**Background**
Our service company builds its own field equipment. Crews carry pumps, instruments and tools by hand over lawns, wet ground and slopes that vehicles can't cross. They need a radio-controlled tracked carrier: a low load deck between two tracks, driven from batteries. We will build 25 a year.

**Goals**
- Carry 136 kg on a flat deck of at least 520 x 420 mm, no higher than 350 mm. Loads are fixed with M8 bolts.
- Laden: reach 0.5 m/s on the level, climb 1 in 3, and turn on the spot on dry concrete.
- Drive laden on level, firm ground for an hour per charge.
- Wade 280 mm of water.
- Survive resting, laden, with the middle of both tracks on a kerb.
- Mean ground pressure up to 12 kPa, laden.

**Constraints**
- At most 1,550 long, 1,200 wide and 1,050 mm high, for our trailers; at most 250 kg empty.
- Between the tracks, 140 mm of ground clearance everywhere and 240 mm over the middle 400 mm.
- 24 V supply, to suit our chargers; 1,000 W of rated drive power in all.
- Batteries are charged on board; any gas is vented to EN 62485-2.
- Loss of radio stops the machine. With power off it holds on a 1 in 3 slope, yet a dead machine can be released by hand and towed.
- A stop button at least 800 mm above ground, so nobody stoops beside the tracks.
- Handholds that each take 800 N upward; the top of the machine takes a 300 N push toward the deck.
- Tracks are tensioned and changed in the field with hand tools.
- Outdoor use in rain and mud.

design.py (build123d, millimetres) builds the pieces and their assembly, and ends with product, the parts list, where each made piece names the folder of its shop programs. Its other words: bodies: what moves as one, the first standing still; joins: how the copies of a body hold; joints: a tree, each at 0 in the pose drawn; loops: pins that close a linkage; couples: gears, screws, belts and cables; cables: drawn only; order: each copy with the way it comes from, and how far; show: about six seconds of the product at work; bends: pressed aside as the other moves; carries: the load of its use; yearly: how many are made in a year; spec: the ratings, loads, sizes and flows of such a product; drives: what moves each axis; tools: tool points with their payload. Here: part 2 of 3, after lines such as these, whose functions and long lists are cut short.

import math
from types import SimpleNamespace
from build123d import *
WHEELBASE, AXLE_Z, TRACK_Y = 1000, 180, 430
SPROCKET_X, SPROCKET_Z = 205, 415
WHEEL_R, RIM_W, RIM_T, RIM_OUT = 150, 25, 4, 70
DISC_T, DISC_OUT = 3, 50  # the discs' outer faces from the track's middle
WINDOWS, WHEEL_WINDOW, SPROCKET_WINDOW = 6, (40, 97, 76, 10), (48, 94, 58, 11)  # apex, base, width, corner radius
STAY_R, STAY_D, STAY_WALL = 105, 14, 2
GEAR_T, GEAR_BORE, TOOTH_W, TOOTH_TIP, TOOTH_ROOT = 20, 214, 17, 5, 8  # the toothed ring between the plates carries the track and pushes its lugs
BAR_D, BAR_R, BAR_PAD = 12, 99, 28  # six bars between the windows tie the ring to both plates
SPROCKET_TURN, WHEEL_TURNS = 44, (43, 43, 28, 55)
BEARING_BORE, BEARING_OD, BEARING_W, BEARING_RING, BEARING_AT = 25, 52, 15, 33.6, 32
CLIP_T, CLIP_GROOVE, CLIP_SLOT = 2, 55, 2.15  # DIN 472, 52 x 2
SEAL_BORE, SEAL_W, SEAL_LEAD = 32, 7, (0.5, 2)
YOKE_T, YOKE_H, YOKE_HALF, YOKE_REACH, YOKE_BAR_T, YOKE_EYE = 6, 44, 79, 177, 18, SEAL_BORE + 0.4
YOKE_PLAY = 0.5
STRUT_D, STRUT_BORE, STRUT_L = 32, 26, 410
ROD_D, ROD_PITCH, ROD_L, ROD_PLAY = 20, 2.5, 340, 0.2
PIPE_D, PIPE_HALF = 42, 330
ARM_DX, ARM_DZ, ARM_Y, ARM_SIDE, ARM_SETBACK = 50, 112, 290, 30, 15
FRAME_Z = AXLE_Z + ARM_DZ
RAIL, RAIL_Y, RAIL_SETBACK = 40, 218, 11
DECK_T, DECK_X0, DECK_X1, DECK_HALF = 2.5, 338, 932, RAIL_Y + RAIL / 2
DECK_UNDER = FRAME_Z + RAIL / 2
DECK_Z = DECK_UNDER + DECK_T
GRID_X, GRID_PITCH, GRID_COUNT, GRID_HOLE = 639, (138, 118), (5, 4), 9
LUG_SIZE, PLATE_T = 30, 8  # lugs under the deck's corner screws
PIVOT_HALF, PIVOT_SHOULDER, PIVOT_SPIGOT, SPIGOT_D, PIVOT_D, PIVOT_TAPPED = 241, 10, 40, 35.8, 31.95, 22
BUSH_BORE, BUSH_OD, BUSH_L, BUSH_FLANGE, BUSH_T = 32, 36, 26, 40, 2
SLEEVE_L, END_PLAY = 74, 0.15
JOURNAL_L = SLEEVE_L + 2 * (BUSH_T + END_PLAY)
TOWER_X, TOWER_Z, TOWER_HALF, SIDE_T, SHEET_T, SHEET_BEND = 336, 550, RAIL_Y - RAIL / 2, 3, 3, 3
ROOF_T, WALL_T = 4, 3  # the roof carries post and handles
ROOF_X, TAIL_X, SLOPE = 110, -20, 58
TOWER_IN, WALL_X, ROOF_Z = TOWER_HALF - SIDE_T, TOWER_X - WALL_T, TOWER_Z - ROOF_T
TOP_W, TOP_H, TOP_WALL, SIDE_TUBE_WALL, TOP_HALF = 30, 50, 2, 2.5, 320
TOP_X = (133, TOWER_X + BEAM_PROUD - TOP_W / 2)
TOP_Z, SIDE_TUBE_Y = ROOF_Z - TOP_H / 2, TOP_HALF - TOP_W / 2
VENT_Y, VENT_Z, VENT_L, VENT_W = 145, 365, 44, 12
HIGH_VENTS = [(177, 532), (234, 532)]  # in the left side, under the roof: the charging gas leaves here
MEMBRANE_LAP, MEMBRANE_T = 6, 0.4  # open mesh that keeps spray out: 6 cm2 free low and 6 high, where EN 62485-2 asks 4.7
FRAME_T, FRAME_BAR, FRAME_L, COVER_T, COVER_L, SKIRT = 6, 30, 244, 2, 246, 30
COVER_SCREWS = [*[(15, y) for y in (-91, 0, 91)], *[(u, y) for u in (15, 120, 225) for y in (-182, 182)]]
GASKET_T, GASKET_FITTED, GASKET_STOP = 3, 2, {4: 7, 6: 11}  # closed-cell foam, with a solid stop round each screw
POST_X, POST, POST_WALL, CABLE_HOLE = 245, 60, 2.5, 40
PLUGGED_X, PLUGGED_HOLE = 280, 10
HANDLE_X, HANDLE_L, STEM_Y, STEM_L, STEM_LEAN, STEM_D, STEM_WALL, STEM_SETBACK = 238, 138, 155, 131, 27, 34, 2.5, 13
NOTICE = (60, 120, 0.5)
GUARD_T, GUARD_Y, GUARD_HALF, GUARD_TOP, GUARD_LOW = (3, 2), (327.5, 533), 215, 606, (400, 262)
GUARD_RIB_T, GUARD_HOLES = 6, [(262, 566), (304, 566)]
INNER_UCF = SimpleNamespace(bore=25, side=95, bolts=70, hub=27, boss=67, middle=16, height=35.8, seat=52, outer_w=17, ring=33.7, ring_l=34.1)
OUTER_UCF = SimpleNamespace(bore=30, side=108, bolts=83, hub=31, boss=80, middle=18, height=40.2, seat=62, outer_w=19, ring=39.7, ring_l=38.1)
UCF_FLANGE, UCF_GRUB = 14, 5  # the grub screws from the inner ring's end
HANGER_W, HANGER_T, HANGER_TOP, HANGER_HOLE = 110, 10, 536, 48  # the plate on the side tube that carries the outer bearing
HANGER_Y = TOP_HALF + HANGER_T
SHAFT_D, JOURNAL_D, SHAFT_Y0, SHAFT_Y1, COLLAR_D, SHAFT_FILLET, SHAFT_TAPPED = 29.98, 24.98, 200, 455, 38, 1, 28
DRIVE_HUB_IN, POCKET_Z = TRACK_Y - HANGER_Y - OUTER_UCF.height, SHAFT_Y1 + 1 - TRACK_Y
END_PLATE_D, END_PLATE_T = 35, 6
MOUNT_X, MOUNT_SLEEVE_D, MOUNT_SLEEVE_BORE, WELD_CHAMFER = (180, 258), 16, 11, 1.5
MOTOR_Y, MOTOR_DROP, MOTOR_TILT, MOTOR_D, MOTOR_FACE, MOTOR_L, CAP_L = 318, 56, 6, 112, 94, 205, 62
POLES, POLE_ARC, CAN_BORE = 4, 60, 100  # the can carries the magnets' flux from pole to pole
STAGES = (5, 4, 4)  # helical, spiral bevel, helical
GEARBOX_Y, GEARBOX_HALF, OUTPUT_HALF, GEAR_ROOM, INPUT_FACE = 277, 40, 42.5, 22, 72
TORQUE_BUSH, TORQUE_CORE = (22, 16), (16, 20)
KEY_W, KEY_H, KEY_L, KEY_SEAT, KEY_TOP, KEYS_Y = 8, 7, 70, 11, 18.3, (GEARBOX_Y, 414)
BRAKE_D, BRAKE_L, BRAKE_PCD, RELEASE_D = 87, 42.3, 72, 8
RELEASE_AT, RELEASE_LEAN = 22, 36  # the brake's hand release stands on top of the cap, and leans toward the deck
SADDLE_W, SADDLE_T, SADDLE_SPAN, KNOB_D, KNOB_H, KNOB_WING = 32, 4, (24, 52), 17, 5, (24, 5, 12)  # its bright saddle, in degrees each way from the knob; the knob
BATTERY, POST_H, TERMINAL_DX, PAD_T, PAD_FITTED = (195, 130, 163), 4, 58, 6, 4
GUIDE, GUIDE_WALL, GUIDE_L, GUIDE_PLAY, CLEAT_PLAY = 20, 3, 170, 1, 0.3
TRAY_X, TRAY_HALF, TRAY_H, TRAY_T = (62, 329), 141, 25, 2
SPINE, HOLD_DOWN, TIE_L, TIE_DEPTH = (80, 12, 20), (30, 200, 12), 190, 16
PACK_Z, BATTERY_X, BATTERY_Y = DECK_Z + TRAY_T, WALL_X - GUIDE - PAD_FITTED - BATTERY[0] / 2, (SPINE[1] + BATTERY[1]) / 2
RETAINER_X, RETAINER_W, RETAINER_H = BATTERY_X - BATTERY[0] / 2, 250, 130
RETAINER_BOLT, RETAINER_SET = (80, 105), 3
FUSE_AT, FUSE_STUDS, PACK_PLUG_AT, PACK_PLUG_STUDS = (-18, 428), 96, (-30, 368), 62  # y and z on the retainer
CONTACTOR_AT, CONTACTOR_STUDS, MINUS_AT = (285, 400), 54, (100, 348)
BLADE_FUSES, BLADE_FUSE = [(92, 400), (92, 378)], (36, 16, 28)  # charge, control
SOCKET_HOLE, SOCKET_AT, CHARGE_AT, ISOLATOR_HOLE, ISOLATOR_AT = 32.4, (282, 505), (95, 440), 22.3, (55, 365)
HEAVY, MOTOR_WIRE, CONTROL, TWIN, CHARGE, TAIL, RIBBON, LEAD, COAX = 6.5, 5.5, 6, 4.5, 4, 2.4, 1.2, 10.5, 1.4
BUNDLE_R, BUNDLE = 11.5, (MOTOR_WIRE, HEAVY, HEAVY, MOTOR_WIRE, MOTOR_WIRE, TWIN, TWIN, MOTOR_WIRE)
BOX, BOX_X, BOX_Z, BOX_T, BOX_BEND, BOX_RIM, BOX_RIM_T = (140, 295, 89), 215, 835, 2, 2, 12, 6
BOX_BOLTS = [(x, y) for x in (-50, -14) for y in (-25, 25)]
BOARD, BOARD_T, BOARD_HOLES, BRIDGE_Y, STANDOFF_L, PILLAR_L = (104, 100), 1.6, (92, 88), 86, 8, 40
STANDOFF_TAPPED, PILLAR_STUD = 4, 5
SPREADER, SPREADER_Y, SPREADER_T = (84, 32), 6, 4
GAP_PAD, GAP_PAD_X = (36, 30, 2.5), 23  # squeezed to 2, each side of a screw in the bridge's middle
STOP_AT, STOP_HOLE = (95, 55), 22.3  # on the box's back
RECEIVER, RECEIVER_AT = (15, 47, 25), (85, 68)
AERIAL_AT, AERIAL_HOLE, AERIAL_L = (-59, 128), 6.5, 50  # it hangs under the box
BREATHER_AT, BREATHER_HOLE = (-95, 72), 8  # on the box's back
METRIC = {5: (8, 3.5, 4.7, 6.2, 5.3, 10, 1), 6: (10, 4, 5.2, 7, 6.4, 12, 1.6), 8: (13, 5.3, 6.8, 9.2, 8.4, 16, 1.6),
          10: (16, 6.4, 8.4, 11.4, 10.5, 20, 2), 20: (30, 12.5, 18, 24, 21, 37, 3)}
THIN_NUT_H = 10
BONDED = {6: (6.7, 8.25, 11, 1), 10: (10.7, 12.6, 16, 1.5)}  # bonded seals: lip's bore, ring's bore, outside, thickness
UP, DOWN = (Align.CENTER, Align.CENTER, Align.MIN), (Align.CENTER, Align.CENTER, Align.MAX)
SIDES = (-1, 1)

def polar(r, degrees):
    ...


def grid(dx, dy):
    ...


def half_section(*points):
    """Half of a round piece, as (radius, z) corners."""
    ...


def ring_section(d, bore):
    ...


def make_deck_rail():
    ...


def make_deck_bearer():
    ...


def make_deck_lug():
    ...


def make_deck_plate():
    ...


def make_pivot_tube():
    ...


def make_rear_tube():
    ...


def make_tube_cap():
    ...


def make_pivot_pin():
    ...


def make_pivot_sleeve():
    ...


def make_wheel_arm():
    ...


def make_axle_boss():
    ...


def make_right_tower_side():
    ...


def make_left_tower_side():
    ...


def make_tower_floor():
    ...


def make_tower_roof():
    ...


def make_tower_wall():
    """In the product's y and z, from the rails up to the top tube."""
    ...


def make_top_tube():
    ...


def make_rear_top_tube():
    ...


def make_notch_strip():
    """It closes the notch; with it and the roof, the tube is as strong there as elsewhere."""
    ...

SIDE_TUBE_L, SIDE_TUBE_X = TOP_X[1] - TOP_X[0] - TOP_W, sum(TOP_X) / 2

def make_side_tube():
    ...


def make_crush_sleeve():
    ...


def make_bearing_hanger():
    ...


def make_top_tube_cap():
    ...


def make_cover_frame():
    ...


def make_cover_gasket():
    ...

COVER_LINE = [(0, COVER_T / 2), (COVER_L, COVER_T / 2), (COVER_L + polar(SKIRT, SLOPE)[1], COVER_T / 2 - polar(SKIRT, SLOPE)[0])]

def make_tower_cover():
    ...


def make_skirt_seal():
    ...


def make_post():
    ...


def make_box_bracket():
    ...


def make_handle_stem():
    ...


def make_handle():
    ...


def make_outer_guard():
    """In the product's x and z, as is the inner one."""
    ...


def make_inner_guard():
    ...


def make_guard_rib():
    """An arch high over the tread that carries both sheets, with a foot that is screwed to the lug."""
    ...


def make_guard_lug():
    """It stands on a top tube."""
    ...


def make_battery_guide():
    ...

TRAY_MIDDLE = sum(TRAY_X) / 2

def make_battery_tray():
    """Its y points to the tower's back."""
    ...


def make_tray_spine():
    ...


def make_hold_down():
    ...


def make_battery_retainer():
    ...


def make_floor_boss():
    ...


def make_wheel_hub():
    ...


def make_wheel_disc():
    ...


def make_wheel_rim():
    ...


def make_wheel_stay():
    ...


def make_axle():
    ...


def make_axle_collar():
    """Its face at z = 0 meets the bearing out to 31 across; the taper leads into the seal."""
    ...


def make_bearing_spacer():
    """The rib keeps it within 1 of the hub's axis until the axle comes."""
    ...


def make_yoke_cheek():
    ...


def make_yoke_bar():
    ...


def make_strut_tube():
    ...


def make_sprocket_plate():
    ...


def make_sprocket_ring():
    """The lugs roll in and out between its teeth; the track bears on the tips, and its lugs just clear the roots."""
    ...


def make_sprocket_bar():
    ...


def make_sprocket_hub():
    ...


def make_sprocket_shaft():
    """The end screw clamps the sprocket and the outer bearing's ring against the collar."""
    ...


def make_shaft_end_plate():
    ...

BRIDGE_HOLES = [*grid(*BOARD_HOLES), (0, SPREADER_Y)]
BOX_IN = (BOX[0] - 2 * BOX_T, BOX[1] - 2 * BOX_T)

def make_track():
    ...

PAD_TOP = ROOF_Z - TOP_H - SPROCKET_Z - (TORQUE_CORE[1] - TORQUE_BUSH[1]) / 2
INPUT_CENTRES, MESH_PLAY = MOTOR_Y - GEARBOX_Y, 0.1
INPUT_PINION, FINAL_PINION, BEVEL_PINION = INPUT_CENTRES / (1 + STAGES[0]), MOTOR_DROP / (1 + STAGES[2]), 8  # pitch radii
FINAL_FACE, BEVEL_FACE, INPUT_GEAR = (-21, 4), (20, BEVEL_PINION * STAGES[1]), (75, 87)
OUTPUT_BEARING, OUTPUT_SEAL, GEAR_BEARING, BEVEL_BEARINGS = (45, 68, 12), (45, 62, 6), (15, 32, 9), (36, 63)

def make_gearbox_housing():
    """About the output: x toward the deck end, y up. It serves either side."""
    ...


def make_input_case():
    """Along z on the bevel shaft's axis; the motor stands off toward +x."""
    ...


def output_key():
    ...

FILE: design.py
def make_hollow_output():
    bore, r = OUTER_UCF.bore / 2, OUTPUT_BEARING[0] / 2
    with BuildPart() as output:
        revolve(half_section((bore, 0), (r, 0), (r, OUTPUT_HALF), (bore + 1.5, OUTPUT_HALF), (bore, OUTPUT_HALF - 1.5)), Axis.Z)
        mirror(about=Plane.XY)
        add(output_key())
        Box(KEY_TOP, KEY_W, 2 * OUTPUT_HALF, align=(Align.MIN, Align.CENTER, Align.CENTER), mode=Mode.SUBTRACT)
    return output.part


def make_output_gear():
    with BuildPart() as gear:
        with BuildSketch(Plane.XY.offset(FINAL_FACE[0])):
            add(ring_section(2 * (MOTOR_DROP - FINAL_PINION - MESH_PLAY), OUTPUT_BEARING[0]))
        extrude(amount=FINAL_FACE[1] - FINAL_FACE[0])
        add(output_key(), mode=Mode.SUBTRACT)
    return gear.part


def make_layshaft():
    """The last stage's pinion and the bevel wheel."""
    r, end = GEAR_BEARING[0] / 2, GEAR_ROOM + GEAR_BEARING[2] - 1
    cone = [(radius, radius / STAGES[1] + MESH_PLAY) for radius in BEVEL_FACE]
    with BuildPart() as shaft:
        revolve(half_section((0, -end), (r, -end), (r, FINAL_FACE[0]), (FINAL_PINION, FINAL_FACE[0]), (FINAL_PINION, cone[0][1]), *cone, (BEVEL_FACE[1], 15),
                             (10, 15), (10, GEAR_ROOM - MESH_PLAY), (r, GEAR_ROOM - MESH_PLAY), (r, end), (0, end)), Axis.Z)
    return shaft.part


def make_bevel_shaft():
    """The bevel pinion and the first stage's wheel, along z from the layshaft."""
    r, wheel = GEAR_BEARING[0] / 2, INPUT_CENTRES - INPUT_PINION - MESH_PLAY
    with BuildPart() as shaft:
        revolve(half_section((0, BEVEL_FACE[0]), *[(z / STAGES[1], z) for z in BEVEL_FACE], (r, BEVEL_FACE[1]), (r, INPUT_GEAR[0]),
                             (wheel, INPUT_GEAR[0]), (wheel, INPUT_GEAR[1]), (0, INPUT_GEAR[1])), Axis.Z)
    return shaft.part


def make_unit_bearing(bore, outside, width):
    with BuildPart() as bearing:
        extrude(ring_section(outside, bore + 0.06), width)
        with BuildSketch(Plane.XY.offset(-0.5), Plane.XY.offset(width - 0.5)):
            add(ring_section((3 * outside + bore) / 4, (outside + 3 * bore) / 4))
        extrude(amount=1, mode=Mode.SUBTRACT)
    return bearing.part


def make_seal(shaft, outside, w):
    """A sprung lip toward +z, drawn as it is before the shaft spreads it, and a dust lip."""
    r, h = shaft / 2, (outside - shaft) / 2
    ring = [(0.93, 0), (1, 0.1), (1, 0.9), (0.93, 1), (0.76, 1), (0.72, 0.95), (0.72, 0.28)]
    lip = [(0.3, 0.28), (0.25, 0.42), (0.36, 0.8), (0.3, 0.95), (0.23, 0.95), (-0.04, 0.72), (0.2, 0.28), (0.2, 0.2), (0, 0.1), (0, 0.04), (0.22, 0)]
    with BuildPart() as seal:
        revolve(half_section(*[(r + a * h, b * w) for a, b in ring], *[(r + a * w, b * w) for a, b in lip]), Axis.Z)
    return seal.part


def make_drive_end_shield():
    """The motor's parts lie along z from its flange."""
    r = MOTOR_D / 2
    with BuildPart() as shield:
        revolve(half_section((9, 0), (r, 0), (r, 14), (46, 14), (46, 6), (23, 6), (23, 14), (17.5, 14), (17.5, 3), (9, 3)), Axis.Z)
    return shield.part


def make_motor_can():
    with BuildPart() as can:
        revolve(half_section((CAN_BORE / 2, 14), (MOTOR_D / 2 - 1, 14), (MOTOR_D / 2 - 1, 165), (CAN_BORE / 2, 165)), Axis.Z)
    return can.part


LEAD_DROP, LEAD_Z = 66, 168


def make_brush_end_shield():
    r = MOTOR_D / 2
    with BuildPart() as shield:
        revolve(half_section((49, 165), (r, 165), (r, MOTOR_L), (9, MOTOR_L), (9, 202), (17.5, 202), (17.5, 191), (49, 191)), Axis.Z)
        with Locations((LEAD_DROP - 3, 0, LEAD_Z)):
            Box(22, 22, 26, align=UP)  # the lead's outlet, underneath
        with Locations((LEAD_DROP, 0, LEAD_Z)):
            Cylinder(5.5, 10, align=UP, mode=Mode.SUBTRACT)
    return shield.part


def make_motor_magnet():
    with BuildPart() as magnet:
        revolve(half_section((39.8, 30), (CAN_BORE / 2, 30), (CAN_BORE / 2, 140), (39.8, 140)), Axis.Z, POLE_ARC)
    return magnet.part


def make_motor_brush():
    with BuildPart() as brush:
        with Locations((22.1, 0, 191)):
            Box(24, 12, 20, align=(Align.MIN, Align.CENTER, Align.MAX))
    return brush.part


def make_motor_armature():
    with BuildPart() as armature:
        revolve(half_section((0, INPUT_GEAR[0] - MOTOR_FACE), (INPUT_PINION, INPUT_GEAR[0] - MOTOR_FACE), (INPUT_PINION, -2), (7.5, -2),
                             (7.5, 14.1), (10, 14.1), (10, 20), (33, 22), (33, 35), (39, 35), (39, 135), (33, 135), (33, 150), (22, 158), (22, 188),
                             (10, 188), (10, 190.9), (7.5, 190.9), (7.5, 204), (7, 204), (7, 230), (0, 230)), Axis.Z)
        with Locations((0, 0, 220)):
            Box(5, 9, 16, align=(Align.CENTER, Align.MIN, Align.CENTER))  # the brake's key
    return armature.part


def make_brake_coil():
    with BuildPart() as coil:
        extrude(ring_section(BRAKE_D, 25), 6)
        with BuildSketch(Plane.XY.offset(17.2)):
            add(ring_section(BRAKE_D, 25))
        extrude(amount=BRAKE_L - 17.2)
        with PolarLocations(BRAKE_PCD / 2, 3):
            Cylinder(4, BRAKE_L + 4, align=UP)  # screws in their sleeves
        with Locations((BRAKE_PCD / 2, 0, RELEASE_AT)):
            Cylinder(RELEASE_D / 2 + 0.05, MOTOR_D / 2, rotation=(0, 90, 0), align=UP, mode=Mode.SUBTRACT)
    return coil.part


def make_brake_plate():
    with BuildPart() as plate:
        with BuildSketch(Plane.XY.offset(12)):
            add(ring_section(BRAKE_D - 1, 25))
            with PolarLocations(BRAKE_PCD / 2, 3):
                Circle(4.2, mode=Mode.SUBTRACT)
        extrude(amount=5)
    return plate.part


def make_brake_disc():
    with BuildPart() as disc:
        revolve(half_section((7, 6), (31, 6), (31, 12), (12, 12), (12, 24), (7, 24)), Axis.Z)
        Box(5, 9.3, 50, align=(Align.CENTER, Align.MIN, Align.CENTER), mode=Mode.SUBTRACT)
    return disc.part


def make_brake_cap():
    with BuildPart() as cap:
        Cylinder(MOTOR_D / 2, CAP_L, align=UP)
        fillet(cap.edges().group_by(Axis.Z)[-1], 24)
        offset(amount=-2, openings=cap.faces().sort_by(Axis.Z)[0])
        with Locations((0, 0, RELEASE_AT)):
            Cylinder(RELEASE_D / 2 + 0.05, MOTOR_D, rotation=(0, 90, 0), align=UP, mode=Mode.SUBTRACT)
    return cap.part


def make_release_saddle():
    """Across the cap, z away from the motor's axis. It carries and seals the release's spindle."""
    r = MOTOR_D / 2
    with BuildPart() as saddle:
        with BuildSketch(Plane.YZ):
            add(ring_section(MOTOR_D + 2 * SADDLE_T, MOTOR_D))
            Polygon((0, 0), polar(2 * r, 90 - SADDLE_SPAN[1]), polar(2 * r, 90 + SADDLE_SPAN[0]), align=None, mode=Mode.INTERSECT)
        extrude(amount=SADDLE_W / 2, both=True)
        fillet([e for e in saddle.edges().filter_by(GeomType.LINE) if abs(e.length - SADDLE_T) < 0.01], 7)
        with Locations((0, 0, r)):
            Cylinder(KNOB_D / 2 + 3, SADDLE_T + 1, align=UP)
        Hole(RELEASE_D / 2 + 0.05, 2 * r)
    return saddle.part


def make_brake_lever():
    """On the saddle: a quarter turn lifts the brake's plate by a cam, and stays past centre; the cam is left off"""
    seat = MOTOR_D / 2 + SADDLE_T + 1.2
    with BuildPart() as lever:
        with BuildSketch(Plane.XY.offset(seat)):
            SlotOverall(*KNOB_WING[:2], rotation=90)
        extrude(amount=KNOB_WING[2])
        fillet(lever.edges().group_by(Axis.Z)[-1], 1.5)
        with Locations((0, 0, seat)):
            Cylinder(KNOB_D / 2, KNOB_H, align=UP)
            Cylinder(RELEASE_D / 2, seat - BRAKE_PCD / 2 - 0.1, align=DOWN)
    return lever.part


# ======================================================================== bought: bearings and fasteners
def make_flange_housing(ucf):
    with BuildPart() as housing:
        with BuildSketch():
            RectangleRounded(ucf.side, ucf.side, (ucf.side - ucf.bolts) / 2)
        extrude(amount=UCF_FLANGE)
        fillet(housing.edges().group_by(Axis.Z)[-1], 1.5)
        with Locations((0, 0, UCF_FLANGE)):
            Cone(ucf.boss / 2, ucf.boss / 2 - 2.2, ucf.hub - UCF_FLANGE, align=UP)
        with Locations((0, 0, ucf.hub - 5.5)):
            Cylinder(3.5, ucf.boss / 2 + 4.5, rotation=(0, -90, 0), align=UP)  # grease nipple
            Cylinder(2.2, ucf.boss / 2 + 8.5, rotation=(0, -90, 0), align=UP)
        with Locations((0, 0, ucf.middle)):
            Sphere(ucf.seat / 2 + 0.05, mode=Mode.SUBTRACT)
        Cylinder(ucf.seat / 2 + 14, 1.4 * UCF_FLANGE / 2, mode=Mode.SUBTRACT)
        with GridLocations(ucf.bolts, ucf.bolts, 2, 2):
            Hole(6)
    return housing.part


def make_flange_outer_ring(ucf):
    with BuildPart() as ring:
        with Locations((0, 0, ucf.middle)):
            Sphere(ucf.seat / 2)
            Cylinder(ucf.seat, ucf.outer_w, mode=Mode.INTERSECT)
            Cylinder(ucf.ring / 2 + 0.05, ucf.outer_w, mode=Mode.SUBTRACT)
    return ring.part


GRUBS = (120, 240)


def make_flange_inner_ring(ucf):
    with BuildPart() as ring:
        with BuildSketch(Plane.XY.offset(ucf.height)):
            add(ring_section(ucf.ring, ucf.bore))
        extrude(amount=-ucf.ring_l)
        chamfer(ring.edges().filter_by(GeomType.CIRCLE).group_by(SortBy.RADIUS)[0], SHAFT_FILLET)
        with Locations(*[Pos(0, 0, ucf.height - UCF_GRUB) * Rot(0, 0, a) * Rot(0, 90, 0) for a in GRUBS]):
            Cylinder(3, ucf.ring, align=UP, mode=Mode.SUBTRACT)  # M6
    return ring.part


def make_ring(outside, bore, height):
    """A washer, or one ring of a ball bearing."""
    with BuildPart() as ring:
        extrude(ring_section(outside, bore), height)
    return ring.part


def make_circlip():
    r = CLIP_GROOVE / 2
    with BuildPart() as clip:
        with BuildSketch():
            Circle(r)
            with Locations((0, -0.9)):
                Circle(r - 3.8, mode=Mode.SUBTRACT)
            with Locations(*[(s * 6.3, -22.4) for s in SIDES]):
                Circle(2.8)
                Circle(1.25, mode=Mode.SUBTRACT)
            Rectangle(7.6, 2 * r, align=(Align.CENTER, Align.MAX), mode=Mode.SUBTRACT)
        extrude(amount=CLIP_T)
    return clip.part


def make_pivot_bush():
    with BuildPart() as bush:
        revolve(half_section((BUSH_BORE / 2, BUSH_T - BUSH_L), (BUSH_OD / 2 - 0.7, BUSH_T - BUSH_L), (BUSH_OD / 2, BUSH_T - BUSH_L + 1.2), (BUSH_OD / 2, 0), (BUSH_FLANGE / 2, 0),
                             (BUSH_FLANGE / 2, BUSH_T), (BUSH_BORE / 2 + 0.6, BUSH_T), (BUSH_BORE / 2, BUSH_T - 0.6)), Axis.Z)
    return bush.part


def make_key():
    with BuildPart() as key:
        with BuildSketch():
            SlotOverall(KEY_L, KEY_W)
        extrude(amount=KEY_H)
        chamfer(key.faces().sort_by(Axis.Z)[0].edges() + key.faces().sort_by(Axis.Z)[-1].edges(), 0.3)
    return key.part


def make_hex_bolt(d, length):
    with BuildPart() as bolt:
        with BuildSketch():
            RegularPolygon(METRIC[d][0] / 2, 6, major_radius=False)
        extrude(amount=METRIC[d][1])
        Cylinder(d / 2, length, align=DOWN)
        chamfer(bolt.edges().group_by(Axis.Z)[0], 0.6)
    return bolt.part


def make_socket_screw(d, length, head, height, key, dome):
    with BuildPart() as screw:
        Cylinder(head / 2, height, align=UP)
        fillet(screw.edges().group_by(Axis.Z)[-1], dome)
        Cylinder(d / 2, length, align=DOWN)
        chamfer(screw.edges().group_by(Axis.Z)[0], min(0.12 * d, 0.6))
        with BuildSketch(Plane.XY.offset(height)):
            RegularPolygon(key / 2, 6, major_radius=False)
        extrude(amount=-0.55 * height, mode=Mode.SUBTRACT)
    return screw.part


def make_button_screw(d, length):
    return make_socket_screw(d, length, {4: 7.6, 6: 10.5, 8: 14, 10: 17.5}[d], 0.55 * d, {4: 2.5, 6: 4, 8: 5, 10: 6}[d], 0.45 * d)


def make_stud(d, length):
    """Along -z."""
    with BuildPart() as stud:
        Cylinder(d / 2, length, align=DOWN)
        chamfer(stud.edges().group_by(Axis.Z)[0], 0.6)
    return stud.part


def make_press_stud():
    with BuildPart() as stud:
        Cylinder(2.5, 16, align=UP)
        chamfer(stud.edges().group_by(Axis.Z)[-1], 0.6)
    return stud.part


def make_weld_stud():
    with BuildPart() as stud:
        Cylinder(3.25, 1, align=UP)
        Cylinder(2.5, 16, align=UP)
        chamfer(stud.edges().group_by(Axis.Z)[-1], 0.6)
    return stud.part


def make_nut(d, flats, height, collar=0):
    with BuildPart() as nut:
        with BuildSketch():
            RegularPolygon(flats / 2, 6, major_radius=False)
        extrude(amount=height)
        Cylinder(0.47 * flats, max(height, collar), align=UP)
        Hole(d / 2)
    return nut.part


def make_lock_nut(d):
    return make_nut(d, METRIC[d][0], METRIC[d][2], METRIC[d][3])


def make_washer(d):
    return make_ring(METRIC[d][5], METRIC[d][4], METRIC[d][6])


def make_bonded_ring(d):
    return make_ring(BONDED[d][2], BONDED[d][1], BONDED[d][3])


def make_bonded_lip(d):
    r, w, t, proud = BONDED[d][0] / 2, BONDED[d][1] / 2 - 0.01, BONDED[d][3], 0.15 * BONDED[d][3]
    near, far = r + (w - r) / 4, r + (w - r) / 2
    with BuildPart() as lip:
        revolve(half_section((r, 0.3 * t), (near, -proud), (far, -proud), (w, 0), (w, t), (far, t + proud), (near, t + proud), (r, 0.7 * t)), Axis.Z)
    return lip.part


def make_standoff():
    with BuildPart() as standoff:
        Cylinder(2.1, STANDOFF_L, align=UP)  # its head, which sinks flush into the sheet, is left off
        with Locations((0, 0, STANDOFF_L)):
            Cylinder(1.5, STANDOFF_TAPPED, align=DOWN, mode=Mode.SUBTRACT)
    return standoff.part


def make_pillar():
    with BuildPart() as pillar:
        with BuildSketch():
            RegularPolygon(2.75, 6, major_radius=False)
        extrude(amount=PILLAR_L)
        Cylinder(1.5, PILLAR_STUD, align=DOWN)
        with Locations((0, 0, PILLAR_L)):
            Cylinder(1.5, 6, align=DOWN, mode=Mode.SUBTRACT)
    return pillar.part


def bundle_place(k):
    return polar(BUNDLE_R, (k + 0.5) * 360 / len(BUNDLE))


def make_grommet(panel):
    """Closed by a web that seals on each cable. Its upper lip is tapered, and is pushed through the hole."""
    groove, lip = CABLE_HOLE / 2, 2.2
    with BuildPart() as grommet:
        revolve(half_section((0, lip), (groove + 1, lip), (groove + 2.5, 0), (groove, 0), (groove, -panel), (groove + 4, -panel), (groove + 3, -panel - lip), (0, -panel - lip)), Axis.Z)
        Hole(CONTROL / 2)
        for k, d in enumerate(BUNDLE):
            with Locations(bundle_place(k)):
                Hole(d / 2)
    return grommet.part


def make_vent_membrane():
    with BuildPart() as membrane:
        with BuildSketch():
            SlotOverall(VENT_L + 2 * MEMBRANE_LAP, VENT_W + 2 * MEMBRANE_LAP, rotation=90)
        extrude(amount=MEMBRANE_T)
    return membrane.part


def make_box_breather():
    with BuildPart() as membrane:
        Cylinder(BREATHER_HOLE / 2 + MEMBRANE_LAP, MEMBRANE_T, align=UP)
    return membrane.part


def make_notice():
    with BuildPart() as notice:
        with BuildSketch():
            RectangleRounded(*NOTICE[:2], 3)
        extrude(amount=NOTICE[2])
    return notice.part


def make_blanking_plug():
    r = PLUGGED_HOLE / 2
    with BuildPart() as plug:
        revolve(half_section((0, 1.5), (r + 1, 1.5), (r + 2, 0), (r, 0), (r, -ROOF_T), (r + 1, -ROOF_T), (r - 1, -ROOF_T - 3), (0, -ROOF_T - 3)), Axis.Z)
    return plug.part


# ======================================================================== bought: electrics
def make_battery():
    with BuildPart() as battery:
        Box(*BATTERY, align=UP)
        fillet(battery.edges().filter_by(Axis.Z) + battery.edges().group_by(Axis.Z)[-1], 5)
        with Locations(*[(s * TERMINAL_DX, 0, BATTERY[2]) for s in SIDES]):
            Cylinder(8, POST_H, align=UP)
            with Locations((0, 0, POST_H)):
                Cylinder(3, 12, align=DOWN, mode=Mode.SUBTRACT)  # M6
    return battery.part


LUG_T, LUG_REACH, LUG_RISE = 1.5, 28, 4.5


def make_cable_lug():
    with BuildPart() as lug:
        with BuildSketch():
            with Locations((5, 0)):
                SlotCenterToCenter(10, 13)
        extrude(amount=LUG_T)
        with Locations((LUG_REACH, 0, LUG_RISE)):
            Cylinder(LUG_RISE, 15, rotation=(0, 90, 0), align=DOWN)
            Cylinder(3.3, 10, rotation=(0, 90, 0), align=DOWN, mode=Mode.SUBTRACT)
        Hole(3.2)
    return lug.part


def make_terminal_boot():
    """It covers post, lug and bolt, and grips the bolt's head."""
    with BuildPart() as boot:
        with BuildSketch(Plane.XY.offset(-POST_H)):
            with Locations((LUG_REACH / 2 - 2, 0)):
                SlotCenterToCenter(LUG_REACH - 4, 21)
        extrude(amount=POST_H + 2 * LUG_RISE + 3)
        offset(amount=-2, openings=boot.faces().sort_by(Axis.Z)[0])
        with BuildSketch(Plane.XY.offset(LUG_T)):
            Circle(7)
            RegularPolygon(METRIC[6][0] / 2 - 0.1, 6, major_radius=False, mode=Mode.SUBTRACT)
        extrude(amount=2 * LUG_RISE)
        with Locations((LUG_REACH - 4, 0, LUG_RISE + HEAVY / 2)):
            Box(12, HEAVY, 20, align=(Align.MIN, Align.CENTER, Align.MAX), mode=Mode.SUBTRACT)
    return boot.part


CONTACTOR_D, CONTACTOR_L, CONTACTOR_POLES, STUD_HOLE, FOOT_T = 40, 58, 20, 7, 5


def make_contactor():
    """It lies on its foot, with the poles toward +y."""
    with BuildPart() as contactor:
        with BuildSketch():
            SlotCenterToCenter(CONTACTOR_STUDS, 16)
            with GridLocations(CONTACTOR_STUDS, 0, 2, 1):
                Circle(STUD_HOLE / 2, mode=Mode.SUBTRACT)
        extrude(amount=FOOT_T)
        with Locations(Location((0, CONTACTOR_L / 2, CONTACTOR_D / 2 + 1), (-90, 0, 0))):
            Cylinder(CONTACTOR_D / 2, CONTACTOR_L, align=DOWN)
            Box(2, 30, 14, align=UP)  # barrier between the poles
            with GridLocations(CONTACTOR_POLES, 0, 2, 1):
                Cylinder(6, 7, align=UP)
                Cylinder(3, 14, align=UP)
        with Locations((0, -CONTACTOR_L / 2 - 4, CONTACTOR_D / 2 + 1)):
            Box(16, 12, 10)  # coil plug
    return contactor.part


FUSE_BODY, FUSE_WIRE_H = (76, 32, 34), 22


def make_fuse_holder():
    """With its cover on."""
    with BuildPart() as holder:
        with BuildSketch():
            RectangleRounded(FUSE_STUDS + 18, FUSE_BODY[1], 6)
            with GridLocations(FUSE_STUDS, 0, 2, 1):
                Circle(2.75, mode=Mode.SUBTRACT)
        extrude(amount=FOOT_T)
        Box(*FUSE_BODY, align=UP)
        fillet(holder.edges().group_by(Axis.Z)[-1], 4)
    return holder.part


PACK_PLUG, PACK_PLUG_NOSE, PACK_PLUG_POLES = (64, 47, 21), (23, 41, 15), 21


def make_battery_socket():
    """Its mouth is toward +x; one corner is filled, so that the plug fits one way only."""
    with BuildPart() as socket:
        with BuildSketch():
            SlotCenterToCenter(PACK_PLUG_STUDS, 14, rotation=90)
            with GridLocations(0, PACK_PLUG_STUDS, 1, 2):
                Circle(2.75, mode=Mode.SUBTRACT)
        extrude(amount=FOOT_T)
        Box(*PACK_PLUG, align=UP)
        extrude(plug_nose(), -PACK_PLUG_NOSE[0], mode=Mode.SUBTRACT)
    return socket.part


def plug_nose():
    with BuildSketch(Plane.YZ.offset(PACK_PLUG[0] / 2)) as nose:
        with Locations((0, PACK_PLUG[2] / 2)):
            Rectangle(*PACK_PLUG_NOSE[1:])
        chamfer(nose.vertices().group_by(Axis.X)[-1].sort_by(Axis.Y)[-1], 5)
    return nose.sketch


def make_battery_plug():
    with BuildPart() as plug:
        with Locations((PACK_PLUG[0] / 2, 0, 0.5)):
            Box(PACK_PLUG[0] - PACK_PLUG_NOSE[0], PACK_PLUG[1], PACK_PLUG[2] - 1, align=(Align.MIN, Align.CENTER, Align.MIN))
        extrude(plug_nose(), -PACK_PLUG_NOSE[0])
    return plug.part


MINUS_REACH, MINUS_H = 22, 28


def make_minus_post():
    with BuildPart() as post:
        with BuildSketch():
            with Locations((MINUS_REACH / 2, 0)):
                SlotCenterToCenter(MINUS_REACH, 18)
            Circle(STUD_HOLE / 2, mode=Mode.SUBTRACT)
        extrude(amount=FOOT_T)
        with Locations((MINUS_REACH, 0)):
            Cylinder(11, MINUS_H - 8, align=UP)
            Cylinder(4, MINUS_H + 8, align=UP)
    return post.part


BLADE_TAB = 9


def make_blade_fuse():
    """In its sealed holder, on one fixing tab."""
    with BuildPart() as holder:
        with BuildSketch():
            with Locations((BLADE_TAB, 0)):
                SlotCenterToCenter(2 * BLADE_TAB, BLADE_FUSE[1])
            Circle(STUD_HOLE / 2, mode=Mode.SUBTRACT)
        extrude(amount=FOOT_T)
        with Locations((BLADE_TAB, 0)):
            Box(*BLADE_FUSE, align=(Align.MIN, Align.CENTER, Align.MIN))
    return holder.part


ISOLATOR_DEPTH, ISOLATOR_POLES, RUBBER_T, RUBBER_FITTED = 30, 24, 2, 1.7


def make_isolator():
    """The wall's outer face is z = 0."""
    with BuildPart() as isolator:
        revolve(half_section((0, -SIDE_T - ISOLATOR_DEPTH), (23, -SIDE_T - ISOLATOR_DEPTH), (23, -SIDE_T - RUBBER_FITTED), (11, -SIDE_T - RUBBER_FITTED),
                             (11, 14), (5.05, 14), (5.05, 5.1), (7.5, 5.1), (7.5, 0), (0, 0)), Axis.Z)
        Box(2.4, 7.5, 14, align=(Align.CENTER, Align.MIN, Align.MIN), mode=Mode.SUBTRACT)  # the key comes out only when off
        with Locations(*[(s * ISOLATOR_POLES / 2, 0, -SIDE_T - ISOLATOR_DEPTH) for s in SIDES]):
            Cylinder(7, 7, align=DOWN)
            Cylinder(4, 14, align=DOWN)
    return isolator.part


def make_isolator_key():
    with BuildPart() as key:
        with Locations((0, 0, 14)):
            Cylinder(7, 10, align=UP)
            Cylinder(5, 13, align=DOWN)
        with Locations((0, 0, 5)):
            Box(7, 2, 2, align=(Align.MIN, Align.CENTER, Align.MAX))  # bayonet pin
        with BuildSketch(Plane.XY.offset(24)):
            SlotOverall(48, 10)
        extrude(amount=16)
    return key.part


SOCKET_BACK, SOCKET_NOSE, PLUG_OUT, PLUG_REACH = 18, 15, 26, 30


def make_power_socket():
    with BuildPart() as socket:
        revolve(half_section((0, -SOCKET_BACK), (16, -SOCKET_BACK), (16, 0), (20, 0), (20, 3), (14, 3), (14, SOCKET_NOSE), (0, SOCKET_NOSE)), Axis.Z)
        with Locations((14, 0, SOCKET_NOSE)):
            Box(4, 4, 10, align=DOWN, mode=Mode.SUBTRACT)  # keyway
    return socket.part


def make_motor_plug():
    with BuildPart() as plug:
        revolve(half_section((14, 3), (18, 3), (18, 17), (12, 19), (12, 36), (0, 36), (0, SOCKET_NOSE), (14, SOCKET_NOSE)), Axis.Z)
        with Locations((13.5, 0, SOCKET_NOSE)):
            Box(2.6, 3.6, 9, align=DOWN)  # key
        with Locations((PLUG_REACH, 0, PLUG_OUT)):
            Cylinder(8.5, PLUG_REACH, rotation=(0, 90, 0), align=DOWN)
            Cylinder(5.5, 10, rotation=(0, 90, 0), align=DOWN, mode=Mode.SUBTRACT)
    return plug.part


def make_socket_cap():
    with BuildPart() as cap:
        revolve(half_section((14, 3), (17, 3), (17, SOCKET_NOSE + 3), (0, SOCKET_NOSE + 3), (0, SOCKET_NOSE), (14, SOCKET_NOSE)), Axis.Z)
    return cap.part


STOP_DEPTH = 47


def make_stop_body():
    with BuildPart() as body:
        revolve(half_section((0, -13), (11, -13), (11, 0), (14.75, 0), (14.75, 10), (13.75, 11), (9.15, 11), (9.15, 5), (0, 5)), Axis.Z)
    return body.part


def make_stop_head():
    with BuildPart() as head:
        with Locations((0, 0, 20)):
            Cylinder(20, 19, align=UP)
            fillet(head.edges().group_by(Axis.Z)[-1], 9.5)
            Cylinder(9.1, 9.8, align=DOWN)
    return head.part


def make_stop_contacts():
    with BuildPart() as contacts:
        with Locations((0, 0, -13)):
            Box(29.5, 29.5, 6, align=DOWN)
            with Locations((0, -5, -6), (0, 5, -6)):
                Box(38, 9.7, STOP_DEPTH - 19, align=DOWN)
    return contacts.part


def make_receiver():
    with BuildPart() as receiver:
        Box(*RECEIVER)
        fillet(receiver.edges().filter_by(Axis.X), 2)
    return receiver.part


def make_aerial():
    """The wall's outer face is z = 0; its foot seals on it."""
    with BuildPart() as aerial:
        revolve(half_section((0, -10), (3, -10), (3, 0), (6, 0), (6, 12), (4.5, 16), (4, AERIAL_L), (0, AERIAL_L)), Axis.Z)
        fillet(aerial.edges().group_by(Axis.Z)[-1], 3)
    return aerial.part


def make_thermal_pad():
    with BuildPart() as pad:
        Box(*GAP_PAD, align=UP)
    return pad.part


# ======================================================================== places
def on(origin, z, x):
    return Plane(origin, x_dir=x, z_dir=z).location


def across(x, y, z, side, turn=0):
    """On a cross axis, y from the middle on that side: the piece's z points outward, its x stands at turn above the horizontal."""
    return on((x, side * y, z), (0, side, 0), (polar(1, turn)[0], 0, polar(1, turn)[1]))


def upright(y, x=0, z=0):
    """A plate drawn in the product's x and z, its underside at y."""
    return on((x, y, z), (0, -1, 0), (1, 0, 0))


def along(x, y, z):
    return on((x, y, z), (1, 0, 0), (0, 0, -1))


FLIP = Rot(180, 0, 0)
BOTH = (FLIP, Location())  # the inner and the outer half of a wheel
HUBS = [(x, s) for x in (0, WHEELBASE) for s in SIDES]  # 1, 2 at the tower end; 3, 4 at the deck end
WHEELS = [across(x, TRACK_Y, AXLE_Z, s, turn) for (x, s), turn in zip(HUBS, WHEEL_TURNS)]
AXLES = [across(x, TRACK_Y, AXLE_Z, s, 180 * (x > 0)) for x, s in HUBS]
SPROCKETS = [across(SPROCKET_X, TRACK_Y, SPROCKET_Z, s, SPROCKET_TURN) for s in SIDES]
SHAFTS = [across(SPROCKET_X, 0, SPROCKET_Z, s, SPROCKET_TURN) for s in SIDES]
FLANGES = [across(SPROCKET_X, TOWER_HALF, SPROCKET_Z, s) for s in SIDES]
FLANGE_RINGS = [shaft * Pos(0, 0, TOWER_HALF) for shaft in SHAFTS]
HANGERS = [across(SPROCKET_X, HANGER_Y, SPROCKET_Z, s) for s in SIDES]
HANGER_RINGS = [shaft * Pos(0, 0, HANGER_Y) for shaft in SHAFTS]
GRUB_SEATS = [ring * Pos(0, 0, ucf.height - UCF_GRUB) * Rot(0, 0, a) * Rot(0, 90, 0) * Pos(0, 0, d / 2 + 6)
              for ucf, d, rings in ((INNER_UCF, JOURNAL_D, FLANGE_RINGS), (OUTER_UCF, SHAFT_D, HANGER_RINGS)) for a in GRUBS for ring in rings]
FLANGE_BOLTS = [f * Pos(x, y, UCF_FLANGE) for x, y in grid(INNER_UCF.bolts, INNER_UCF.bolts) for f in FLANGES]
HANGER_BOLTS = [h * Pos(x, y, UCF_FLANGE) for x, y in grid(OUTER_UCF.bolts, OUTER_UCF.bolts) for h in HANGERS]
OUTPUTS = [shaft * Pos(0, 0, GEARBOX_Y) for shaft in SHAFTS]
MOTOR_AXIS, MOTOR_DOWN = Vector(1, 0, 0).rotate(Axis.Y, -MOTOR_TILT), Vector(0, 0, -1).rotate(Axis.Y, -MOTOR_TILT)
LAY_AT = Vector(SPROCKET_X, 0, SPROCKET_Z) + MOTOR_DOWN * MOTOR_DROP
LAYSHAFTS = [across(LAY_AT.X, GEARBOX_Y, LAY_AT.Z, s) for s in SIDES]
BEVELS = [on((LAY_AT.X, s * GEARBOX_Y, LAY_AT.Z), MOTOR_AXIS, (0, s, 0)) for s in SIDES]
MOTORS = [on(Vector(LAY_AT.X, s * MOTOR_Y, LAY_AT.Z) + MOTOR_AXIS * MOTOR_FACE, MOTOR_AXIS, MOTOR_DOWN) for s in SIDES]
MOTOR_POLES = [m * Rot(0, 0, (k + 0.5) * 360 / POLES) for k in range(POLES) for m in MOTORS]
BRAKES = [m * Pos(0, 0, MOTOR_L) * Rot(0, 0, 180 + s * RELEASE_LEAN) for m, s in zip(MOTORS, SIDES)]
RELEASES = [b * on((0, 0, RELEASE_AT), (1, 0, 0), (0, 0, s)) for b, s in zip(BRAKES, SIDES)]
PIVOT_X, JOURNAL_Y = WHEELBASE - ARM_DX, PIVOT_HALF + PIVOT_SHOULDER
SLEEVES = [across(PIVOT_X, JOURNAL_Y + JOURNAL_L / 2, FRAME_Z, s) for s in SIDES]
NUT_X, BASE_X = YOKE_REACH + STRUT_L, WHEELBASE - YOKE_REACH
KEEP_X = BASE_X + YOKE_BAR_T + ROD_PLAY
THIN_NUTS = (NUT_X + METRIC[20][2], BASE_X - 2 * THIN_NUT_H, BASE_X - THIN_NUT_H, KEEP_X, KEEP_X + THIN_NUT_H)  # the lock nut, and a jammed pair each side of the yoke's bar
STEMS = [on((HANDLE_X, s * STEM_Y, TOWER_Z), (0, s * polar(1, STEM_LEAN)[1], polar(1, STEM_LEAN)[0]), (0, s * polar(1, STEM_LEAN)[0], -polar(1, STEM_LEAN)[1])) for s in SIDES]
SLOPE_OUT = (-polar(1, SLOPE)[1], 0, polar(1, SLOPE)[0])
BACK = on((ROOF_X, 0, ROOF_Z), SLOPE_OUT, (-polar(1, SLOPE)[0], 0, -polar(1, SLOPE)[1]))
COVER = BACK * Pos(0, 0, FRAME_T + GASKET_FITTED)
SKIRT_EDGE = (COVER * Pos(COVER_LINE[-1][0], 0, COVER_LINE[-1][1])).position
CORNERS = [(GRID_X + x, y) for x, y in grid(GRID_PITCH[0] * (GRID_COUNT[0] - 1), GRID_PITCH[1] * (GRID_COUNT[1] - 1))]
MOUNTS = [(x, s * SIDE_TUBE_Y) for x in MOUNT_X for s in SIDES]
GUARD_LUGS = [on((x, 0, 0), (s, 0, 0), (0, s, 0)) for x in TOP_X for s in SIDES]
GUARD_RIBS = [on((x + end * (PLATE_T + GUARD_RIB_T) / 2, 0, 0), (s, 0, 0), (0, s, 0)) for x, end in zip(TOP_X, SIDES) for s in SIDES]
GUARD_SEATS = [on((x + end * (PLATE_T / 2 + GUARD_RIB_T), s * y, z), (end, 0, 0), (0, 1, 0)) for x, end in zip(TOP_X, SIDES) for y, z in GUARD_HOLES for s in SIDES]
GUIDES = [*[on((BATTERY_X, s * (TRAY_HALF + GUIDE_PLAY), DECK_Z), (s, 0, 0), (0, s, 0)) for s in SIDES],  # two beside the tray, and one across its front edge
          on((WALL_X - GUIDE, 0, PACK_Z + CLEAT_PLAY), (0, -1, 0), (1, 0, 0))]
RETAINER_SEATS = [Pos(RETAINER_BOLT[0], s * RETAINER_BOLT[1], PACK_Z + TRAY_T) for s in SIDES]
TERMINAL_Z, TIE = PACK_Z + BATTERY[2] + POST_H, Pos(BATTERY_X, 0, PACK_Z + BATTERY[2] + HOLD_DOWN[2])
LUGS = [Pos(BATTERY_X + i * TERMINAL_DX, s * BATTERY_Y, TERMINAL_Z) * Rot(0, 0, turn) for i, s, turn in ((-1, -1, 215), (-1, 1, 180), (1, -1, 60), (1, 1, -60))]
PANEL_X = RETAINER_X - TRAY_T
MAIN_FUSE, PACK_SOCKET = [on((PANEL_X, *at), (-1, 0, 0), (0, 1, 0)) for at in (FUSE_AT, PACK_PLUG_AT)]
CONTACTOR, MINUS_POST, *BLADES = [upright(TOWER_IN, *at) for at in (CONTACTOR_AT, MINUS_AT, *BLADE_FUSES)]

WALL_STUDS = [*[CONTACTOR * Pos(s * CONTACTOR_STUDS / 2, 0) for s in SIDES], MINUS_POST, *BLADES]
SOCKETS = [*[across(SOCKET_AT[0], TOWER_HALF, SOCKET_AT[1], s, -90) for s in SIDES], across(CHARGE_AT[0], TOWER_HALF, CHARGE_AT[1], 1)]
ISOLATOR = across(ISOLATOR_AT[0], TOWER_HALF, ISOLATOR_AT[1], 1)
CASE = Pos(BOX_X, 0, BOX_Z)
LID = CASE * Pos(0, 0, BOX[2] + GASKET_FITTED)
SEALED_SCREWS = [*[COVER * Pos(u, y, COVER_T) for u, y in COVER_SCREWS], *[CASE * Pos(x, y, BOX_T) for x, y in BOX_BOLTS]]
SEALED_NUTS = [f * Pos(x, y, -SIDE_T) * FLIP for x, y in grid(INNER_UCF.bolts, INNER_UCF.bolts) for f in FLANGES]
BRIDGES = [CASE * Pos(0, s * BRIDGE_Y, STANDOFF_L) * Rot(0, 0, 90 - 90 * s) for s in SIDES]
CONTROLLER = BRIDGES[0] * Pos(0, 0, BOARD_T + PILLAR_L)
STOP = CASE * on((-BOX[0] / 2, *STOP_AT), (-1, 0, 0), (0, 1, 0))
RADIO = CASE * Pos((BOX_IN[0] - RECEIVER[0]) / 2, *RECEIVER_AT)
AERIAL = CASE * Pos(*AERIAL_AT) * FLIP
BOARD_SCREWS = [*[BRIDGES[1] * Pos(x, y) for x, y in BRIDGE_HOLES], BRIDGES[0] * Pos(0, SPREADER_Y), *[CONTROLLER * Pos(x, y) for x, y in grid(*BOARD_HOLES)]]


def copies(piece, places):
    return [place * piece for place in places]


if __name__ == "__main__":
    assembly = Compound(children=[
        # ladder frame and deck
        *copies(make_deck_rail(), [along(WHEELBASE / 2 - ARM_DX, s * RAIL_Y, FRAME_Z) for s in SIDES]),  # Deck rail
        *copies(make_deck_bearer(), [upright(0, GRID_X + (k - 1.5) * GRID_PITCH[0], FRAME_Z) for k in range(GRID_COUNT[0] - 1)]),  # Deck bearer
        *copies(make_deck_lug(), [Pos(x, y, DECK_UNDER - PLATE_T) * Rot(0, 0, math.copysign(90, y)) for x, y in CORNERS]),  # Deck lug
        upright(0, PIVOT_X, FRAME_Z) * make_pivot_tube(),  # Pivot tube-1
        upright(0, -ARM_DX, FRAME_Z) * make_rear_tube(),  # Rear tube-1
        *copies(make_tube_cap(), [across(-ARM_DX, PIPE_HALF, FRAME_Z, s) for s in SIDES]),  # Tube cap
        *copies(make_pivot_pin(), [across(PIVOT_X, PIVOT_HALF, FRAME_Z, s) for s in SIDES]),  # Pivot pin
        *copies(make_wheel_arm(), [on((x - ARM_DX / 2, s * ARM_Y, AXLE_Z + ARM_DZ / 2), (-ARM_DX, 0, ARM_DZ), (ARM_DZ, 0, ARM_DX)) for x, s in HUBS]),  # Wheel arm
        *copies(make_axle_boss(), [a * Pos(0, 0, -YOKE_HALF - YOKE_PLAY) for a in AXLES]),  # Axle boss
        Pos(GRID_X, 0, DECK_UNDER) * make_deck_plate(),  # Deck plate-1
        *copies(make_button_screw(8, 12), [Pos(x, y, DECK_Z) for x, y in CORNERS]),  # Deck screw
        # tower
        upright(-TOWER_IN) * make_right_tower_side(),  # Right tower side-1
        upright(TOWER_HALF) * make_left_tower_side(),  # Left tower side-1
        Pos(0, 0, DECK_UNDER) * make_tower_floor(),  # Tower floor-1
        on((WALL_X, 0, 0), (1, 0, 0), (0, 1, 0)) * make_tower_wall(),  # Tower wall-1
        Pos(0, 0, ROOF_Z) * make_tower_roof(),  # Tower roof-1
        upright(0, TOP_X[1], TOP_Z) * make_top_tube(),  # Top tube-1
        upright(0, TOP_X[0], TOP_Z) * make_rear_top_tube(),  # Rear top tube-1
        Pos(TOP_X[0], 0, TOP_Z) * Rot(0, 0, 90) * make_notch_strip(),  # Notch strip-1
        *copies(make_side_tube(), [on((SIDE_TUBE_X, s * SIDE_TUBE_Y, TOP_Z), (1, 0, 0), (0, 1, 0)) for s in SIDES]),  # Side tube
        *copies(make_crush_sleeve(), [Pos(x, y, TOP_Z) for x, y in MOUNTS]),  # Crush sleeve
        *copies(make_bearing_hanger(), [upright(s * (HANGER_Y - HANGER_T / 2) + HANGER_T / 2, SPROCKET_X, SPROCKET_Z) for s in SIDES]),  # Bearing hanger
        *copies(make_top_tube_cap(), [across(x, TOP_HALF, TOP_Z, s) for x in TOP_X for s in SIDES]),  # Top tube cap
        BACK * make_cover_frame(),  # Cover frame-1
        BACK * Pos(0, 0, FRAME_T) * make_cover_gasket(),  # Cover gasket-1
        COVER * make_tower_cover(),  # Tower cover-1
        along(SKIRT_EDGE.X + COVER_T / 2, 0, SKIRT_EDGE.Z) * make_skirt_seal(),  # Skirt seal-1
        *copies(make_ring(GASKET_STOP[6], METRIC[6][4], GASKET_FITTED), [BACK * Pos(u, y, FRAME_T) for u, y in COVER_SCREWS]),  # Cover stop
        *copies(make_bonded_ring(6), SEALED_SCREWS),  # Screw seal ring
        *copies(make_bonded_lip(6), SEALED_SCREWS),  # Screw seal lip
        *copies(make_button_screw(6, 12), [seat * Pos(0, 0, BONDED[6][3]) for seat in SEALED_SCREWS[:len(COVER_SCREWS)]]),  # Cover screw
        *copies(make_blanking_plug(), [Pos(PLUGGED_X, s * STEM_Y, TOWER_Z) for s in SIDES]),  # Blanking plug
        *copies(make_vent_membrane(), [*[along(WALL_X - MEMBRANE_T, s * VENT_Y, VENT_Z) for s in SIDES], *[upright(TOWER_IN, *at) * Rot(0, 0, 90) for at in HIGH_VENTS]]),  # Vent membrane
        Pos(POST_X, 0, TOWER_Z) * make_post(),  # Post-1
        CASE * make_box_bracket(),  # Box bracket-1
        *copies(make_handle_stem(), STEMS),  # Handle stem
        *copies(make_handle(), [stem * Pos(0, 0, STEM_L) * Rot(90, 0, 0) for stem in STEMS]),  # Handle
        COVER * Pos(COVER_L / 2, 0, COVER_T) * make_notice(),  # Notice-1
        *copies(make_guard_lug(), GUARD_LUGS),  # Guard lug
        *copies(make_outer_guard(), [upright(s * GUARD_Y[1] + GUARD_T[1] / 2) for s in SIDES]),  # Outer guard
        *copies(make_inner_guard(), [upright(s * GUARD_Y[0] + GUARD_T[0] / 2) for s in SIDES]),  # Inner guard
        *copies(make_guard_rib(), GUARD_RIBS),  # Guard rib
        *copies(make_button_screw(8, 16), GUARD_SEATS),  # Guard screw
        *copies(make_battery_guide(), GUIDES),  # Battery guide
        *copies(make_floor_boss(), [seat * Pos(0, 0, -2 * TRAY_T - DECK_T) for seat in RETAINER_SEATS]),  # Floor boss
        # swing arms
        *copies(make_pivot_sleeve(), SLEEVES),  # Pivot sleeve
        *copies(make_pivot_bush(), [sleeve * half * Pos(0, 0, SLEEVE_L / 2) for half in BOTH for sleeve in SLEEVES]),  # Pivot bush
        *copies(make_ring(40, 10.5, 1.5), [sleeve * Pos(0, 0, JOURNAL_L / 2) for sleeve in SLEEVES]),  # Pivot washer
        *copies(make_button_screw(10, 20), [sleeve * Pos(0, 0, JOURNAL_L / 2 + 1.5) for sleeve in SLEEVES]),  # Pivot screw
        # wheels
        *copies(make_wheel_hub(), WHEELS),  # Wheel hub
        *copies(make_wheel_disc(), [w * half * Pos(0, 0, DISC_OUT - DISC_T) for half in BOTH for w in WHEELS]),  # Wheel disc
        *copies(make_wheel_rim(), [w * half * Pos(0, 0, RIM_OUT - RIM_W / 2) for half in BOTH for w in WHEELS]),  # Wheel rim
        *copies(make_wheel_stay(), [w * Pos(*polar(STAY_R, (k + 0.5) * 360 / WINDOWS)) for k in range(WINDOWS) for w in WHEELS]),  # Wheel stay
        *copies(make_circlip(), [w * half * Pos(0, 0, BEARING_AT - CLIP_T) for half in BOTH for w in WHEELS]),  # Hub circlip
        *copies(make_ring(BEARING_OD, BEARING_RING + 0.1, BEARING_W), [w * half * Pos(0, 0, BEARING_AT) for half in BOTH for w in WHEELS]),  # Wheel bearing outer ring
        *copies(make_ring(BEARING_RING, BEARING_BORE, BEARING_W), [a * half * Pos(0, 0, BEARING_AT) for half in BOTH for a in AXLES]),  # Wheel bearing inner ring
        *copies(make_seal(SEAL_BORE, BEARING_OD, SEAL_W), [w * half * Pos(0, 0, BEARING_AT + BEARING_W + SEAL_W) * FLIP for half in BOTH for w in WHEELS]),  # Hub seal
        *copies(make_bearing_spacer(), AXLES),  # Bearing spacer
        *copies(make_axle_collar(), [a * half * Pos(0, 0, BEARING_AT + BEARING_W) for half in BOTH for a in AXLES]),  # Axle collar
        *copies(make_axle(), [a * Pos(0, 0, YOKE_HALF + YOKE_PLAY) for a in AXLES]),  # Axle
        # struts and tracks
        *copies(make_yoke_cheek(), [a * half * Pos(0, 0, YOKE_HALF - YOKE_T) for half in BOTH for a in AXLES]),  # Yoke cheek
        *copies(make_yoke_bar(), [a * Pos(YOKE_REACH - YOKE_BAR_T, 0) * Rot(0, 90, 0) for a in AXLES]),  # Yoke bar
        *copies(make_strut_tube(), [along(YOKE_REACH, s * TRACK_Y, AXLE_Z) for s in SIDES]),  # Strut tube
        *copies(make_stud(ROD_D, ROD_L), [along(THIN_NUTS[-1] + THIN_NUT_H + 3, s * TRACK_Y, AXLE_Z) for s in SIDES]),  # Tension rod
        *copies(make_nut(ROD_D, METRIC[20][0], METRIC[20][2]), [along(NUT_X, s * TRACK_Y, AXLE_Z) for s in SIDES]),  # Tension nut
        *copies(make_nut(ROD_D, METRIC[20][0], THIN_NUT_H), [along(x, s * TRACK_Y, AXLE_Z) for x in THIN_NUTS for s in SIDES]),  # Thin nut
        *copies(make_track(), [upright(s * TRACK_Y) for s in SIDES]),  # Track
        # sprockets and their shafts
        *copies(make_sprocket_hub(), SPROCKETS),  # Sprocket hub
        *copies(make_sprocket_plate(), [p * half * Pos(0, 0, DISC_OUT - DISC_T) for half in BOTH for p in SPROCKETS]),  # Sprocket plate
        *copies(make_sprocket_bar(), [p * Pos(*polar(BAR_R, (k + 0.5) * 360 / WINDOWS)) for k in range(WINDOWS) for p in SPROCKETS]),  # Sprocket bar
        *copies(make_sprocket_ring(), [p * Pos(0, 0, -GEAR_T / 2) for p in SPROCKETS]),  # Sprocket ring
        *copies(make_sprocket_shaft(), [shaft * Pos(0, 0, SHAFT_Y0) for shaft in SHAFTS]),  # Sprocket shaft
        *copies(make_key(), [shaft * on((KEY_SEAT, 0, y), (1, 0, 0), (0, 0, 1)) for y in KEYS_Y for shaft in SHAFTS]),  # Key
        *copies(make_shaft_end_plate(), [p * Pos(0, 0, POCKET_Z) for p in SPROCKETS]),  # Shaft end plate
        *copies(make_socket_screw(10, 30, 16, 10, 8, 1), [p * Pos(0, 0, POCKET_Z + END_PLATE_T) for p in SPROCKETS]),  # Shaft screw
        *copies(make_flange_housing(INNER_UCF), FLANGES),  # Flange bearing housing
        *copies(make_flange_outer_ring(INNER_UCF), FLANGES),  # Flange bearing outer ring
        *copies(make_flange_inner_ring(INNER_UCF), FLANGE_RINGS),  # Flange bearing inner ring
        *copies(make_flange_housing(OUTER_UCF), HANGERS),  # Hanger bearing housing
        *copies(make_flange_outer_ring(OUTER_UCF), HANGERS),  # Hanger bearing outer ring
        *copies(make_flange_inner_ring(OUTER_UCF), HANGER_RINGS),  # Hanger bearing inner ring
        *copies(make_stud(6, 6), GRUB_SEATS),  # Set screw
        *copies(make_washer(10), FLANGE_BOLTS + HANGER_BOLTS),  # Bearing washer
        *copies(make_hex_bolt(10, 35), [seat * Pos(0, 0, METRIC[10][6]) for seat in FLANGE_BOLTS]),  # Bearing bolt
        *copies(make_hex_bolt(10, 25), [seat * Pos(0, 0, METRIC[10][6]) for seat in HANGER_BOLTS]),  # Hanger bolt
        *copies(make_bonded_ring(10), SEALED_NUTS),  # Nut seal ring
        *copies(make_bonded_lip(10), SEALED_NUTS),  # Nut seal lip
        *copies(make_lock_nut(10), [seat * Pos(0, 0, BONDED[10][3]) for seat in SEALED_NUTS]),  # Bearing nut
        # gearmotors
        *copies(make_gearbox_housing(), [upright(s * GEARBOX_Y, SPROCKET_X, SPROCKET_Z) for s in SIDES]),  # Gearbox housing
        *copies(make_input_case(), BEVELS),  # Input case
        *copies(make_hollow_output(), OUTPUTS),  # Hollow output
        *copies(make_output_gear(), OUTPUTS),  # Output gear
        *copies(make_layshaft(), LAYSHAFTS),  # Layshaft
        *copies(make_bevel_shaft(), BEVELS),  # Bevel shaft
        *copies(make_unit_bearing(*OUTPUT_BEARING), [o * half * Pos(0, 0, GEAR_ROOM) for half in BOTH for o in OUTPUTS]),  # Output bearing
        *copies(make_seal(*OUTPUT_SEAL), [o * half * Pos(0, 0, GEARBOX_HALF) * FLIP for half in BOTH for o in OUTPUTS]),  # Output seal
        *copies(make_unit_bearing(*GEAR_BEARING), [*[a * half * Pos(0, 0, GEAR_ROOM) for half in BOTH for a in LAYSHAFTS], *[b * Pos(0, 0, z) for z in BEVEL_BEARINGS for b in BEVELS]]),  # Gear bearing
        *copies(make_ring(TORQUE_BUSH[0], TORQUE_CORE[0], TORQUE_BUSH[1]), [Pos(x, y, SPROCKET_Z + PAD_TOP - TORQUE_BUSH[1]) for x, y in MOUNTS]),  # Torque bush
        *copies(make_ring(TORQUE_CORE[0], 10, TORQUE_CORE[1]), [Pos(x, y, ROOF_Z - TOP_H - TORQUE_CORE[1]) for x, y in MOUNTS]),  # Torque bush core
        *copies(make_drive_end_shield(), MOTORS),  # Drive end shield
        *copies(make_motor_can(), MOTORS),  # Motor can
        *copies(make_brush_end_shield(), MOTORS),  # Brush end shield
        *copies(make_motor_magnet(), [pole * Rot(0, 0, -POLE_ARC / 2) for pole in MOTOR_POLES]),  # Motor magnet
        *copies(make_motor_brush(), MOTOR_POLES),  # Motor brush
        *copies(make_motor_armature(), MOTORS),  # Motor armature
        *copies(make_unit_bearing(15, 35, 11), [m * Pos(0, 0, z) for z in (3, 191) for m in MOTORS]),  # Motor bearing
        *copies(make_brake_coil(), BRAKES),  # Brake coil
        *copies(make_brake_plate(), BRAKES),  # Brake plate
        *copies(make_brake_disc(), [m * Pos(0, 0, MOTOR_L) for m in MOTORS]),  # Brake disc
        *copies(make_brake_cap(), BRAKES),  # Brake cap
        *copies(make_release_saddle(), RELEASES),  # Release saddle
        *copies(make_brake_lever(), RELEASES),  # Brake lever
        *copies(make_washer(10), [Pos(x, y, ROOF_Z) for x, y in MOUNTS]),  # Mount washer
        *copies(make_hex_bolt(10, 70), [Pos(x, y, ROOF_Z + 2) for x, y in MOUNTS]),  # Mount bolt
        # batteries and switchgear
        Pos(TRAY_MIDDLE, 0, DECK_Z) * Rot(0, 0, 90) * make_battery_tray(),  # Battery tray-1
        Pos(BATTERY_X, 0, PACK_Z) * make_tray_spine(),  # Tray spine-1
        Pos(RETAINER_X, 0, PACK_Z) * make_battery_retainer(),  # Battery retainer-1
        *copies(make_battery(), [Pos(BATTERY_X, s * BATTERY_Y, PACK_Z) for s in SIDES]),  # Battery
        Pos(BATTERY_X, 0, PACK_Z + SPINE[2] - TIE_DEPTH + TIE_L) * make_stud(8, TIE_L),  # Tie rod-1
        TIE * Pos(0, 0, -HOLD_DOWN[2]) * make_hold_down(),  # Hold-down-1
